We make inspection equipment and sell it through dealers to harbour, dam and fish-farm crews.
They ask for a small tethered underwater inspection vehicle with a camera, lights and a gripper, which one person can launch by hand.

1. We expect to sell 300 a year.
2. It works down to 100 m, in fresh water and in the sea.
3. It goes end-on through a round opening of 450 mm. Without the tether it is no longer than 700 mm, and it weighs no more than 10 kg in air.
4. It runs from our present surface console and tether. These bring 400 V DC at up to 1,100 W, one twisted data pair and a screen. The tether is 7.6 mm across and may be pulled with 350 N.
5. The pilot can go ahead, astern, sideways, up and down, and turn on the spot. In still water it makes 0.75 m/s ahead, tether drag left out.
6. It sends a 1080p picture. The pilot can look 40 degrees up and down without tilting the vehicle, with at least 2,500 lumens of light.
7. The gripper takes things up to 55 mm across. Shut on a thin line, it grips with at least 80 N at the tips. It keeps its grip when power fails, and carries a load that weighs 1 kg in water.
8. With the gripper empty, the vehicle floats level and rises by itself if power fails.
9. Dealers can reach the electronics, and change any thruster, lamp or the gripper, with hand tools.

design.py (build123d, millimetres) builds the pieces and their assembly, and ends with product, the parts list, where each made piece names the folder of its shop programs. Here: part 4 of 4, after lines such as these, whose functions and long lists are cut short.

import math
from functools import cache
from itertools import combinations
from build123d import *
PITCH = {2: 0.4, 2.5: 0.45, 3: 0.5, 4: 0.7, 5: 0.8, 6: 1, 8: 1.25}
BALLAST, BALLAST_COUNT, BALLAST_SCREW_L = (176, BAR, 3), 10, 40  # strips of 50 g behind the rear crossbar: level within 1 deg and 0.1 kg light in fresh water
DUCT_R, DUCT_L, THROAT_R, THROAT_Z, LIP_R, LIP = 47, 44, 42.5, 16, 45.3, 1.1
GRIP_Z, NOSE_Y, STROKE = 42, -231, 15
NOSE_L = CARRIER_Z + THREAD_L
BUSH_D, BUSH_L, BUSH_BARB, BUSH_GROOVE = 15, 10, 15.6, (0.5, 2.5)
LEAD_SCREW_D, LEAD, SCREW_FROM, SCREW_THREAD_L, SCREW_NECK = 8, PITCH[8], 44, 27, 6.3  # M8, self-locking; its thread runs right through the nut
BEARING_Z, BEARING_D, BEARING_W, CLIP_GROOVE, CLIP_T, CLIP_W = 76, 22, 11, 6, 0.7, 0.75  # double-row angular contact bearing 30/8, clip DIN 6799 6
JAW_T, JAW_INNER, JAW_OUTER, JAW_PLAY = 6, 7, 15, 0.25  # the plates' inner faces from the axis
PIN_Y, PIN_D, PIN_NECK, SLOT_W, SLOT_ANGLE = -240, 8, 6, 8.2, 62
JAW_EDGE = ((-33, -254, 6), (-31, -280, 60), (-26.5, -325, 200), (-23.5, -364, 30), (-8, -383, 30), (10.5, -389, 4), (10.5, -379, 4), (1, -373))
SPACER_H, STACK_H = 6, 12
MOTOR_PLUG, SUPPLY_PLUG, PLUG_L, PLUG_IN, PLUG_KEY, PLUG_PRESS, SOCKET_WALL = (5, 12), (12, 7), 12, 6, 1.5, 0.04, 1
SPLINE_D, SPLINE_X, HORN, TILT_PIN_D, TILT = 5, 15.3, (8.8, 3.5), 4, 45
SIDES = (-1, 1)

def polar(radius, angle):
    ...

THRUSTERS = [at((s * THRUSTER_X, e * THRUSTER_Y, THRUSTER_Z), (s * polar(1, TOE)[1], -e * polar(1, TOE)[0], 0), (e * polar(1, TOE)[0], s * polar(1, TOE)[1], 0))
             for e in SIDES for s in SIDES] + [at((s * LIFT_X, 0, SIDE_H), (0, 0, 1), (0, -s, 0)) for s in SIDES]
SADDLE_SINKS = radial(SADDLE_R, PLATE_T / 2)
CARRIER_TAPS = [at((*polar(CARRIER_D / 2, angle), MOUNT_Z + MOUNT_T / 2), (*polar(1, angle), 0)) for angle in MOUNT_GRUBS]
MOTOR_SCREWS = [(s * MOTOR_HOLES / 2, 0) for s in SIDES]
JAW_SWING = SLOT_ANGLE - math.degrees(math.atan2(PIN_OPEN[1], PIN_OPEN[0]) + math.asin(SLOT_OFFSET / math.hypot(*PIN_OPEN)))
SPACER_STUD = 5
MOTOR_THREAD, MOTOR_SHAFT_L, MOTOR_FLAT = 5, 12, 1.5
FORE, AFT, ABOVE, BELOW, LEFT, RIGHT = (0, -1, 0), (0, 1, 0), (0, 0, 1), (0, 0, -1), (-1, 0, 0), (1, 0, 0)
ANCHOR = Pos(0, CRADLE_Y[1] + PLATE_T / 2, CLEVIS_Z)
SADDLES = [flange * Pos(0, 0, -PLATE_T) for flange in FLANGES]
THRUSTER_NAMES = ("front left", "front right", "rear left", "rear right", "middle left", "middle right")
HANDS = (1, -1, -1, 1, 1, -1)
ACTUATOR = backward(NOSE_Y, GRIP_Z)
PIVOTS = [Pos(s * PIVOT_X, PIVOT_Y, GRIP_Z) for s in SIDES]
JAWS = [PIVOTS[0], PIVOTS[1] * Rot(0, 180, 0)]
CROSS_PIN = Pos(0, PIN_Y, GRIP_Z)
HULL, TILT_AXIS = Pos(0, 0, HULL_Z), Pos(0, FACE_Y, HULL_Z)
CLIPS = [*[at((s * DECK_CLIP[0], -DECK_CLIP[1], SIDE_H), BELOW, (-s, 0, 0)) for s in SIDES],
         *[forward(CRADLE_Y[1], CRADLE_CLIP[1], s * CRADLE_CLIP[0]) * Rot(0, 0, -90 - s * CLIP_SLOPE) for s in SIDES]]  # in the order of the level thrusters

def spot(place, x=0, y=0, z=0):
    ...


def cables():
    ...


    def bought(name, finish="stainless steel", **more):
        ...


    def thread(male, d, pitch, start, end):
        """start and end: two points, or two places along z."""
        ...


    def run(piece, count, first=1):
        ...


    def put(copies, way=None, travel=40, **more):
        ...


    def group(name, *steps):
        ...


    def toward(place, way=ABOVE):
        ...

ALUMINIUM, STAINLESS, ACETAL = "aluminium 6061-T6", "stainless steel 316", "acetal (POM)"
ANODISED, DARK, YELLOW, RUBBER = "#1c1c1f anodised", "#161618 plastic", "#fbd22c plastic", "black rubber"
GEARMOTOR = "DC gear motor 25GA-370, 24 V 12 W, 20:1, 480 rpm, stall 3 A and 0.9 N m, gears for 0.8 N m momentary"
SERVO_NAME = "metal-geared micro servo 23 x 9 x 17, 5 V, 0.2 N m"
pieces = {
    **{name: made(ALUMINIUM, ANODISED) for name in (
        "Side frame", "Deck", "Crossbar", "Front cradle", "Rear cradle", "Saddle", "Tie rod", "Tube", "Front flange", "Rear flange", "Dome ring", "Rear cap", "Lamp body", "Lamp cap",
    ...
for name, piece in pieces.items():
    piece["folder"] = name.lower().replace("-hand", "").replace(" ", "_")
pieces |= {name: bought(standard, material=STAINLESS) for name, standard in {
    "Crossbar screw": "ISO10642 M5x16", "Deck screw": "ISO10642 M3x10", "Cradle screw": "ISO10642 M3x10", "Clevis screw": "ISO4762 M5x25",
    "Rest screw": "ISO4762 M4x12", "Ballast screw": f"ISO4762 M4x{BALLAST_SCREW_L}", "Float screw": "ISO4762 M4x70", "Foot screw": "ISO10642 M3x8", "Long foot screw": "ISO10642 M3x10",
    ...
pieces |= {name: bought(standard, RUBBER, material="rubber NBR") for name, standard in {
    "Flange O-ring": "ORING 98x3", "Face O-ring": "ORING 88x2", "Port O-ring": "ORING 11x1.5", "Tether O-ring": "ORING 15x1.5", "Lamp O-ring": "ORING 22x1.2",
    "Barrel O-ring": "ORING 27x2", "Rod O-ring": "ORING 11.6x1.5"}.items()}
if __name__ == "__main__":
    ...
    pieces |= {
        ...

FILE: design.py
        "Autopilot": bought("autopilot board 65 x 56 with gyros, accelerometers, compass and leak input, 5 V 1 W", "#23408e plastic", material="FR4", grams=22),
        "Modem": bought("power-line Ethernet modem board, 5 V 2 W", "#1d6b3a plastic", material="FR4", grams=20),
        "Leak probe": bought("leak probe, 3.3 V", "#55585c plastic", material="ABS", grams=1),
        "Camera": bought("camera board 32 x 32 with M12 lens, 1080p, 3.3 V 0.8 W", DARK, material="FR4", grams=12),
        "LED module": bought("white LED 12 V 12 W, 1500 lm, on a 20 mm aluminium board", "#f4f0b0 plastic", material=ALUMINIUM, grams=2),
        **{name: bought(f"hexagon spacer M2.5 x {height}, male and female", "brass", material="brass C360", grams=round(0.14 * height, 1),
                        threads=[thread(True, 2.5, PITCH[2.5], 0, -SPACER_STUD), thread(False, 2.5, PITCH[2.5], height, height - SPACER_H + 1)])
           for name, height in (("Board spacer", SPACER_H), ("Stack spacer", STACK_H))},
        "Tilt servo": bought(SERVO_NAME, DARK, material="PA6", grams=8),
        "Servo horn": bought(SERVO_NAME, "brass", material="brass C360", grams=1, threads=[thread(False, 2, PITCH[2], 0, 6)]),
        "Gearmotor": bought(GEARMOTOR, "zinc steel", material="steel DC01", grams=92, threads=[thread(False, 3, PITCH[3], (x, y, 0), (x, y, MOTOR_THREAD)) for x, y in MOTOR_SCREWS]),
        "Gearmotor shaft": bought(GEARMOTOR, "steel", material="steel C45", grams=2),
    }

    propellers = [f"{'Right' if hand > 0 else 'Left'}-hand propeller-{HANDS[:k + 1].count(hand)}" for k, hand in enumerate(HANDS)]
    spins = [f"{name} thruster" for name in THRUSTER_NAMES]

    def turns(ahead, down):
        """So many turns of the level and of the vertical thrusters. The rear pair faces aft, and so runs in reverse to go ahead."""
        return {name: 360 * hand * count for name, hand, count in zip(spins, HANDS, (-ahead, -ahead, ahead, ahead, -down, -down))}

    def thruster_steps(k):
        n, place = k + 1, THRUSTERS[k]
        tail, nose, foot = toward(place), toward(place, BELOW), toward(place, AFT)
        clip_screw = put(f"Deck clip screw-{n}", BELOW, 15) if k < 2 else put(f"Cradle clip screw-{n - 2}", path=[(0, -14, 0), (-SIDES[k % 2] * 20, 0, 0), (0, 0, 60)])
        return [
            group(f"rotor {n}", put(f"Rotor base-{n}"), put(f"Thruster shaft-{n}", tail, 65), put(f"Magnet ring-{n}", nose, 55)),
            group(spins[k], put(f"Duct-{n}"), put(run("Foot insert", 4, 4 * k + 1), foot, 10), put(f"Sleeve bearing-{2 * n - 1}", nose, 15), put(f"Sleeve bearing-{2 * n}", tail, 20),
                  put(f"Stator-{n}", tail, 55), put(f"@rotor {n}", tail, 60), put(f"Shaft collar-{n}", nose, 15), put(f"Collar screw-{n}", toward(place, RIGHT), 8),
                  put(f"Nose cone-{n}", nose, 20), put(run("Nose screw", 2, 2 * k + 1), nose, 35), put(propellers[k], tail, 35), put(f"Tail cone-{n}", tail, 15),
                  put(run("Propeller screw", 2, 2 * k + 1), tail, 35)),
            *([put(f"@{spins[k]}", BELOW, 110), put(run("Foot screw", 4, 4 * k + 1), ABOVE, 15),
               put(f"P-clip-{n}", toward(CLIPS[k]), 10), clip_screw] if k < 4 else
              [put(f"@{spins[k]}", ABOVE, 80), put(run("Long foot screw", 4, 4 * k - 15), foot, 15)])]

    def lamp_steps(k):
        n, out = k + 1, (SIDES[k], 0, 0)
        return [
            group(f"lamp cap {n}", put(f"Lamp cap-{n}"), put((["Cable gland-1", "Blanking plug-1"], run("Cable gland", 2, 2))[k], AFT, 12)),
            group(f"lamp {n}", put(f"Lamp body-{n}"), put(f"LED module-{n}", FORE, 15), put(f"Reflector-{n}", FORE, 15), put(f"Lamp O-ring-{2 * n - 1}", FORE, 5),
                  put(f"Lamp window-{n}", FORE, 10), put(run("Window screw", 4, 4 * k + 1), FORE, 12), put(f"Lamp board-{n}", AFT, 15), put(f"Lamp O-ring-{2 * n}", AFT, 5),
                  put(f"@lamp cap {n}", AFT, 10), put(run("Lamp screw", 4, 4 * k + 1), AFT, 12), put(f"Lamp foot-{n}", out, 10)),
            put(f"@lamp {n}", (-SIDES[k], 0, 0), 40), put(f"Lamp foot screw-{n}", out, 20)]

    def float_steps(k):
        n = k + 1
        return [group(f"float {n}", put(f"Float cover-{n}"), put(run("Float insert", 2, 2 * k + 1), BELOW, 75), put(f"Foam core-{n}", BELOW, 85)),
                put(f"@float {n}", ABOVE, 100), put(run("Float screw", 2, 2 * k + 1), BELOW, 170)]

    def earth_steps(n, way):
        return [put(f"Toothed washer-{n}", way, 5), put(f"Earth lug-{n}", way, 5), put(f"Earth screw-{n}", way, 10)]

    def saddle_steps(k):
        return [put(f"Saddle-{k + 1}", BELOW), *[put(f"Saddle screw-{2 * k + i + 1}", toward(SADDLES[k] * sink), 20) for i, sink in enumerate(SADDLE_SINKS)]]

    frame_steps = [
        put("Side frame-1"), put(run("Crossbar", 2), RIGHT, 20), put(run("Crossbar screw", 2), LEFT, 20), put("Side frame-2", RIGHT, 20), put(run("Crossbar screw", 2, 3), RIGHT, 20),
        put(run("Deck", 2), ABOVE, 50), put(run("Deck screw", 12), ABOVE, 15), put(["Front cradle-1", "Rear cradle-1"], BELOW, 150), put(run("Cradle screw", 8), ABOVE, 15),
        put(run("Grommet", 2), FORE, 15), put(run("Tie rod", 2), FORE, 10), put(run("Tie rod screw", 2, 5), AFT, 20),
        group("eye", put("Tether grip-1"), put("Clevis bush-1", ABOVE, 10)), put("@eye", AFT, 20), put("Clevis screw-1", ABOVE, 30),
        put("Gripper rest-1", ABOVE), put(run("Rest screw", 2), ABOVE, 20), *[put(plate, AFT, 10) for plate in run("Ballast", BALLAST_COUNT)],
        put(run("Ballast screw", 2), AFT, BALLAST_SCREW_L + 5)]
    gripper_steps = [
        group("spindle", put("Lead screw-1"), put(["Bearing inner ring-1", "Bearing outer ring-1"], FORE, 45), put("Screw clip-1", BELOW, 15)),
        group("motor", put(["Gearmotor-1", "Gearmotor shaft-1"]), put("Motor mount-1", FORE, 20), put(run("Motor screw", 2), FORE, 20), put("Gripper board-1", AFT, 10)),
        group("piston", put("Push rod-1"), put("Stroke buffer-1", AFT, 15), put("Drive nut-1", AFT, 15), put("Stroke buffer-2", AFT, 5)),
        group("drive", put("Screw carrier-1"), put("@spindle", AFT, 65), put("Bearing circlip-1", AFT, 25), put("@motor", AFT, 20),
              *[put(f"Mount screw-{k + 1}", toward(ACTUATOR * tap), 8) for k, tap in enumerate(CARRIER_TAPS)], put("Coupling screw-1", ABOVE, 20), put("@piston", FORE, 50)),
        group("nose", put("Actuator nose-1"), put(run("Rod O-ring", 2), FORE, 20), put("Rod bush-1", AFT, 15), put("Barrel O-ring-1", AFT, 20)),
        group("end cap", put("Actuator cap-1"), put("Barrel O-ring-2", FORE, 10), put("Cable gland-4", AFT, 10)),
        group("right jaw", put("Jaw plate-4"), put(run("Short spacer", 2), ABOVE, 10), put(run("Jaw washer", 2, 7), BELOW, 10), put(run("Jaw screw", 2, 7), BELOW, 20),
              put("Jaw plate-3", ABOVE, 10), put(run("Jaw washer", 2, 5), ABOVE, 10), put(run("Jaw screw", 2, 5), ABOVE, 20)),
        group("left jaw", put("Jaw plate-1"), put(run("Long spacer", 2), ABOVE, 10), put(run("Jaw washer", 2), BELOW, 10), put(run("Jaw screw", 2), BELOW, 20),
              put("Jaw plate-2", ABOVE, 10), put(run("Jaw washer", 2, 3), ABOVE, 10), put(run("Jaw screw", 2, 3), ABOVE, 20)),
        group("gripper", put("@nose"), put("@drive", AFT, 55), put("Actuator barrel-1", AFT, 160), put("@end cap", AFT, 25),
              put("Head plate-1", BELOW, 10), put(run("Head screw", 2), BELOW, 20), put("@left jaw", LEFT, 60), put("@right jaw", RIGHT, 60),
              put(run("Pivot sleeve", 2), RIGHT, 20), put([*run("Pivot pin", 2), "Cross pin-1"], ABOVE, 65), put("Head plate-2", ABOVE, 20), put(run("Head screw", 2, 3), ABOVE, 20),
              put(run("Pivot nut", 2), BELOW, 10), put(run("Pivot nut", 2, 3), ABOVE, 10),
              *[put(f"Cross pin {piece}-{n}", way, 10) for n, way in ((1, BELOW), (2, ABOVE)) for piece in ("washer", "screw")]),
        put("Gripper clamp-1", FORE, 15), put(run("Clamp fixing screw", 2), FORE, 20), put("@gripper", FORE, 200), put("Clamp screw-1", RIGHT, 25)]
    # The hull is wired while it stands open on the frame: each cable is led through its penetrator, its crimped contacts are pushed into their plug,
    # and it is plugged in. Then the tube slides on from the front, and the wedge lock is tightened before the dome goes on.
    # To reach the boards: vent's plug out, the two tie rod screws beside the dome out, front end off, wedge lock slack, tube forward. All cables stay.
    hull_steps = [
        group("rear end", put("Rear cap-1"), put(run("Port O-ring", 10) + ["Tether O-ring-1"], AFT, 5),
              put(run("Thruster penetrator", 6) + run("Small penetrator", 2) + ["Tether penetrator-1", "Vent-1", "Depth sensor-1"], AFT, 20),
              put("Tether nut-1", FORE, 15), put(run("Port nut", 10), FORE, 15), *earth_steps(1, FORE)),
        group("camera", put("Front disc-1"), put("Leak probe-1", AFT, 10), put("Probe screw-1", AFT, 15), put("Servo bracket-1", FORE, 10), put(run("Bracket screw", 3), FORE, 15),
              put("Camera cradle-1", FORE, 25), put(["Tilt servo-1", "Servo horn-1"], RIGHT, 20), put(run("Servo screw", 2), RIGHT, 20), put("Horn screw-1", LEFT, 50),
              put("Tilt pin-1", LEFT, 15), put("Camera-1", FORE, 10), put(run("Camera screw", 4), FORE, 15)),
        group("power", put("Power board-1"), put(run("Power socket", 2), ABOVE, 5), put(run("Speed controller", 6), ABOVE, 10)),
        group("cooler", put("Heat shoe-1"), put("Gap pad-1", BELOW, 10), put("Converter-1", ABOVE, 10)),
        group("arch", put("Arch-1"), put("Wedge lock-1", ABOVE, 10), put("Lock screw-1", BELOW, 15)),
        group("boards", put("Tray-1"), put("@cooler", BELOW, 20), put(run("Converter screw", 4), ABOVE, 30), put(run("Board spacer", 8), ABOVE, 10), put(run("Board spacer", 4, 9), BELOW, 10),
              put("Modem-1", BELOW, 10), put(run("Board screw", 4, 9), BELOW, 10), put("@power", ABOVE, 10), put(run("Board screw", 4), ABOVE, 10),
              put("@arch", ABOVE, 30), put(run("Arch screw", 2), BELOW, 15), *earth_steps(2, ABOVE),
              put("Computer-1", ABOVE, 10), put(run("Stack spacer", 4), ABOVE, 10), put("Autopilot-1", ABOVE, 10), put(run("Board screw", 4, 5), ABOVE, 10)),
        group("insert", put("Rear flange-1"), put(run("Flange O-ring", 2, 3), FORE, 25), put("Contact spring-2", FORE, 10), *earth_steps(4, FORE),
              put("Rear disc-1", FORE, 10), put(run("Tray standoff", 4), FORE, 15),
              put("Leak probe-2", FORE, 10), put("Probe screw-2", FORE, 15), put("@boards", FORE, 220), put("@camera", FORE, 15), put(run("Disc screw", 4), FORE, 15),
              *earth_steps(3, ABOVE), put("Face O-ring-2", AFT, 5), put("@rear end", AFT, 15), put(run("Ring screw", 6, 6), AFT, 15),
              *saddle_steps(1), put(run("Tie rod", 2, 3), AFT, 10), put(run("Tie rod screw", 2, 3), FORE, 20)),
        group("front end", put("Front flange-1"), put(run("Flange O-ring", 2), AFT, 25), put("Contact spring-1", AFT, 10), put("Face O-ring-1", FORE, 5), put("Dome-1", FORE, 10),
              put("Dome ring-1", FORE, 50), put(run("Ring screw", 5), FORE, 15), put("Toothed washer-5", FORE, 5), put("Ring earth screw-1", FORE, 15), *saddle_steps(0)),
        put("@insert", ABOVE, 110), put(run("Tie rod screw", 2, 7), AFT, 20),
        *[put(plugs, path=[(0, PLUG_IN + 0.5, 0), (0, 0, 80)]) for plugs in ("Supply plug-1", run("Motor plug", 6))],
        put("Tube-1", FORE, 300), put("@front end", FORE, 40), put(run("Tie rod screw", 2), FORE, 20)]
    ties = {**dict.fromkeys([*run("Cable tie", 2), "Span tie-1"], "Crossbar-1"), "Motor cable tie-1": "Tie rod-3", "Motor cable tie-2": "Tie rod-4", "Feed tie-1": "Tie rod-4",
            **dict.fromkeys(run("Barrel tie", 2), "Actuator barrel-1")}

    product = {
        "name": "Six-thruster inspection ROV with gripper",
        "yearly": 300,
        "pieces": pieces,
        "bodies": {
            "frame": ["Side frame-1"],
            **{spins[k]: [*[f"{piece}-{k + 1}" for piece in ("Magnet ring", "Rotor base", "Thruster shaft", "Shaft collar", "Collar screw", "Tail cone")],
                          propellers[k], *run("Propeller screw", 2, 2 * k + 1)] for k in range(6)},
            "camera": ["Camera cradle-1", "Camera-1", "Servo horn-1", "Horn screw-1", *run("Camera screw", 4)],
            "tether grip": ["Tether grip-1"],
            "spindle": ["Lead screw-1", "Gearmotor shaft-1", "Coupling screw-1", "Bearing inner ring-1", "Screw clip-1"],
            "rod": ["Push rod-1", "Drive nut-1", *run("Stroke buffer", 2), "Cross pin-1", *run("Cross pin washer", 2), *run("Cross pin screw", 2)],
            "left jaw": [*run("Jaw plate", 2), *run("Long spacer", 2), *run("Jaw washer", 4), *run("Jaw screw", 4)],
            "right jaw": [*run("Jaw plate", 2, 3), *run("Short spacer", 2), *run("Jaw washer", 4, 5), *run("Jaw screw", 4, 5)],
        },
        "joins": [
            *[[f"Foot insert-{k + 1}", f"Duct-{k // 4 + 1}", "press"] for k in range(24)],  # knurled and set with heat
            *[[f"Sleeve bearing-{k + 1}", f"Duct-{k // 2 + 1}", "press"] for k in range(12)],
            *[[f"{a}-{n}", f"{b}-{n}", how] for n in range(1, 7) for a, b, how in (
                ("Stator", "Duct", "glue"), ("Magnet ring", "Rotor base", "glue"), ("Thruster shaft", "Rotor base", "press"))],
            *[[f"Float insert-{k + 1}", f"Float cover-{k // 2 + 1}", "press"] for k in range(8)],  # knurled and set with heat
            *[[f"{piece}-{n}", f"Lamp body-{n}", "glue"] for n in (1, 2) for piece in ("LED module", "Lamp board", "Reflector")],
            *[[part, "Power board-1", "solder"] for part in run("Speed controller", 6) + run("Power socket", 2)],
            *[[f"Flange O-ring-{k + 1}", ("Front flange-1", "Rear flange-1")[k // 2], "snap"] for k in range(4)],  # stretched into their grooves
            ["Contact spring-1", "Front flange-1", "snap"], ["Contact spring-2", "Rear flange-1", "snap"], *[[grommet, "Front cradle-1", "snap"] for grommet in run("Grommet", 2)],
            *[[tie, bar, "tie"] for tie, bar in ties.items()],
            *[[f"Motor plug-{n}", f"Speed controller-{n}", "press"] for n in range(1, 7)], ["Supply plug-1", "Converter-1", "press"],  # held by their contacts' grip
            # Medium-strength threadlocker on the threads that bear torque both ways, and on the pivots' nuts. To undo them, the nose is held by its yoke,
            # the rod by its pin hole; the barrel has flats, and carrier and drive nut have a hole for a hook spanner
            ["Drive nut-1", "Push rod-1", "glue"], ["Screw carrier-1", "Actuator nose-1", "glue"],
            ["Actuator barrel-1", "Actuator nose-1", "glue"], *[[f"Pivot nut-{k + 1}", f"Pivot pin-{k % 2 + 1}", "glue"] for k in range(4)],
            *[[buffer, "Drive nut-1", "glue"] for buffer in run("Stroke buffer", 2)],
            ["Gap pad-1", "Heat shoe-1", "glue"],
            ["Tilt pin-1", "Servo bracket-1", "glue"],
            ["Rod bush-1", "Actuator nose-1", "snap"], ["Bearing inner ring-1", "Lead screw-1", "press"], ["Screw clip-1", "Lead screw-1", "snap"],
            ["Bearing circlip-1", "Screw carrier-1", "snap"], ["Gripper board-1", "Gearmotor-1", "solder"], ["Gripper clamp-1", "Actuator barrel-1", "clamp"],
        ],
        "joints": [
            *[{"name": name, "type": "hinge", "on": "frame", "moves": name, "at": spot(place, z=THROAT_Z), "axis": toward(place)} for name, place in zip(spins, THRUSTERS)],
            {"name": "camera tilt", "type": "hinge", "on": "frame", "moves": "camera", "at": spot(TILT_AXIS), "axis": RIGHT, "range": [-TILT, TILT]},
            {"name": "tether grip", "type": "hinge", "on": "frame", "moves": "tether grip", "at": spot(ANCHOR), "axis": ABOVE, "slack": True},
            {"name": "lead screw", "type": "hinge", "on": "frame", "moves": "spindle", "at": spot(ACTUATOR, z=BEARING_Z + BEARING_W / 2), "axis": AFT, "range": [0, 360 * STROKE / LEAD]},
            {"name": "gripper rod", "type": "slide", "on": "frame", "moves": "rod", "at": spot(ACTUATOR, z=NOSE_L - BUSH_L / 2), "axis": FORE, "range": [0, STROKE]},
            *[{"name": name, "type": "hinge", "on": "frame", "moves": name, "at": spot(pivot), "axis": (0, 0, s), "range": [0, round(JAW_SWING, 1)]}
              for name, pivot, s in zip(("left jaw", "right jaw"), PIVOTS, SIDES)],
        ],
        "couples": [{"follows": "gripper rod", "drive": "lead screw", "ratio": LEAD / 360, "between": ["Drive nut-1", "Lead screw-1"]}],
        "loops": [{"between": [name, "rod"], "type": "slot", "at": spot(CROSS_PIN), "axis": ABOVE, "along": toward(jaw, (*polar(1, SLOT_ANGLE), 0))}
                  for name, jaw in zip(("left jaw", "right jaw"), JAWS)],
        "stops": [{"joint": "gripper rod", "at": 0, "between": ["Stroke buffer-2", "Screw carrier-1"]},
                  {"joint": "gripper rod", "at": STROKE, "between": ["Stroke buffer-1", "Actuator nose-1"]}],
        "drives": [
            *[{"joint": name, "by": [f"Stator-{k + 1}", f"Magnet ring-{k + 1}"], "rated": 0.35, "peak": 0.4, "speed": 3300 * 6, "brake": False} for k, name in enumerate(spins)],
            {"joint": "camera tilt", "by": ["Tilt servo-1", "Servo horn-1"], "rated": 0.07, "peak": 0.2, "speed": 300, "brake": False},
            # The gripper's controller cuts the motor off at a current that is set for each unit on a force gauge, after running in: 500 N on the rod, 90 N at the shut tips.
            # The driver's ceiling of 1.64 A, 0.47 N m, is for breaking out; pins and bearing bear it whatever the screw's friction. The screw locks itself.
            {"joint": "lead screw", "by": ["Gearmotor-1", "Gearmotor shaft-1"], "rated": 0.15, "peak": 0.47, "speed": 480 * 6, "brake": False},
        ],
        # With 1 kg in its jaws it hangs about 50 deg nose down, as six-thruster vehicles do, and rises on all its thrusters or by the tether.
        "tools": [{"on": "Jaw plate-2", "at": (0, JAW_EDGE[-1][1], GRIP_Z + JAW_OUTER), "payload_kg": 1}],
        "balances": True,  # it swims

        # Thrust limit. No thruster controls pitch, and the floats right the vehicle with 2.6 N m at most. The level thrusters push 46 mm under its centre of mass,
        # the vertical ones 30 mm behind that of its drag, so the autopilot keeps the sum of their pitching moments under 1.1 N m, which is 25 deg: 24 N ahead or astern
        # (0.9 m/s), or 36 N up or down. It throttles further when its gyros show more pitch than that. Turning and going sideways have the full thrust.
        # Supply rails
        #   400 V DC, 3 A: surface console, by the tether and the supply plug, to the converter. The console holds the fuse, the insulation monitor
        #     and the stop button, which opens this rail and so cuts every drive.
        #   Earth: the tether's screen ends on the rear cap. A lead goes on to the tray, which carries the converter's case, and another from there to the rear flange,
        #     each lug on a toothed washer in a bare thread. A contact spring in each flange's bare groove presses on the tube's bare bore,
        #     and a toothed washer under one screw bites into the dome ring.
        #   24 V, 42 A: the power board is plugged straight on the converter's two pins, 85 mm behind the compass. The board's shunt measures the whole current,
        #     and its brake clamp turns what braking thrusters feed back into heat, from 27 V on.
        #   5 V, 3 A: the power board's regulator to computer, autopilot, servo and modem.
        # Loads
        #   Thrusters, 6 x 7 A, sensorless, no brakes: a speed controller each on the power board, set to 7 A, then by its plug and 3 x 1.5 mm2
        #     through its own penetrator. The autopilot reads the shunt and throttles them when the rail carries more than 40 A.
        #   Gripper motor, limited to 1.64 A: the DRV8871 on the gripper board, fed through a 2 A fuse and a plug by the 4 mm cable (24 V, return, pulse).
        #   Lamps, 2 x 0.55 A: the driver on each lamp board, fed through a 2 A fuse and a plug by one 4 mm cable that is chained from right to left,
        #     and dimmed by a level that the power board makes from 500 Hz pulses. Water cools them; in air a thermistor shuts each driver off at 80 deg C.
        #   Tilt servo, 0.6 A, and the two leak probes: the autopilot, by the two white looms. Depth sensor: the autopilot's I2C socket.
        #   Pulses for thrusters, lamps and gripper: autopilot to the power board by the grey loom. They stop when the link is lost.
        #   Camera: the computer, by the ribbon. Data: computer, Ethernet lead, modem, the tether's twisted pair.
        "cables": cables(),
        "order": [*frame_steps, *gripper_steps, *[step for k in range(6) for step in thruster_steps(k)], *lamp_steps(0), *lamp_steps(1), *hull_steps,
                  *[put(tie, in_place="tied") for tie in ties], *[step for k in range(4) for step in float_steps(k)]],
        "show": [
            {"light": True, "move": {"camera tilt": -TILT, **turns(0, 2)}, "seconds": 1},
            {"move": {"camera tilt": 30, "lead screw": 360 * STROKE / LEAD, **turns(5, 5)}, "seconds": 1.8},
            {"move": {"camera tilt": TILT, **turns(8, 6)}, "seconds": 1},
            {"move": {"lead screw": 0}, "seconds": 1.6},
            {"move": {"camera tilt": 0, **turns(4, 2)}, "seconds": 1},
        ],
        "spec": {
            "grams": 9000,
            "volts": 400, "watts": 1100, "ip": 68,
            "loads": [{"in": "Tube-1", "bar": 10},  # 100 m of water
                      {"on": "Clevis bush-1", "newtons": 350, "way": AFT, "at": spot(ANCHOR)}],  # the tether's working load
            "work": [{"drive": "lead screw", "by": "motor", "out": "gripper rod", "travel": STROKE, "newtons": 500, "rated": 470}],
        },
    }
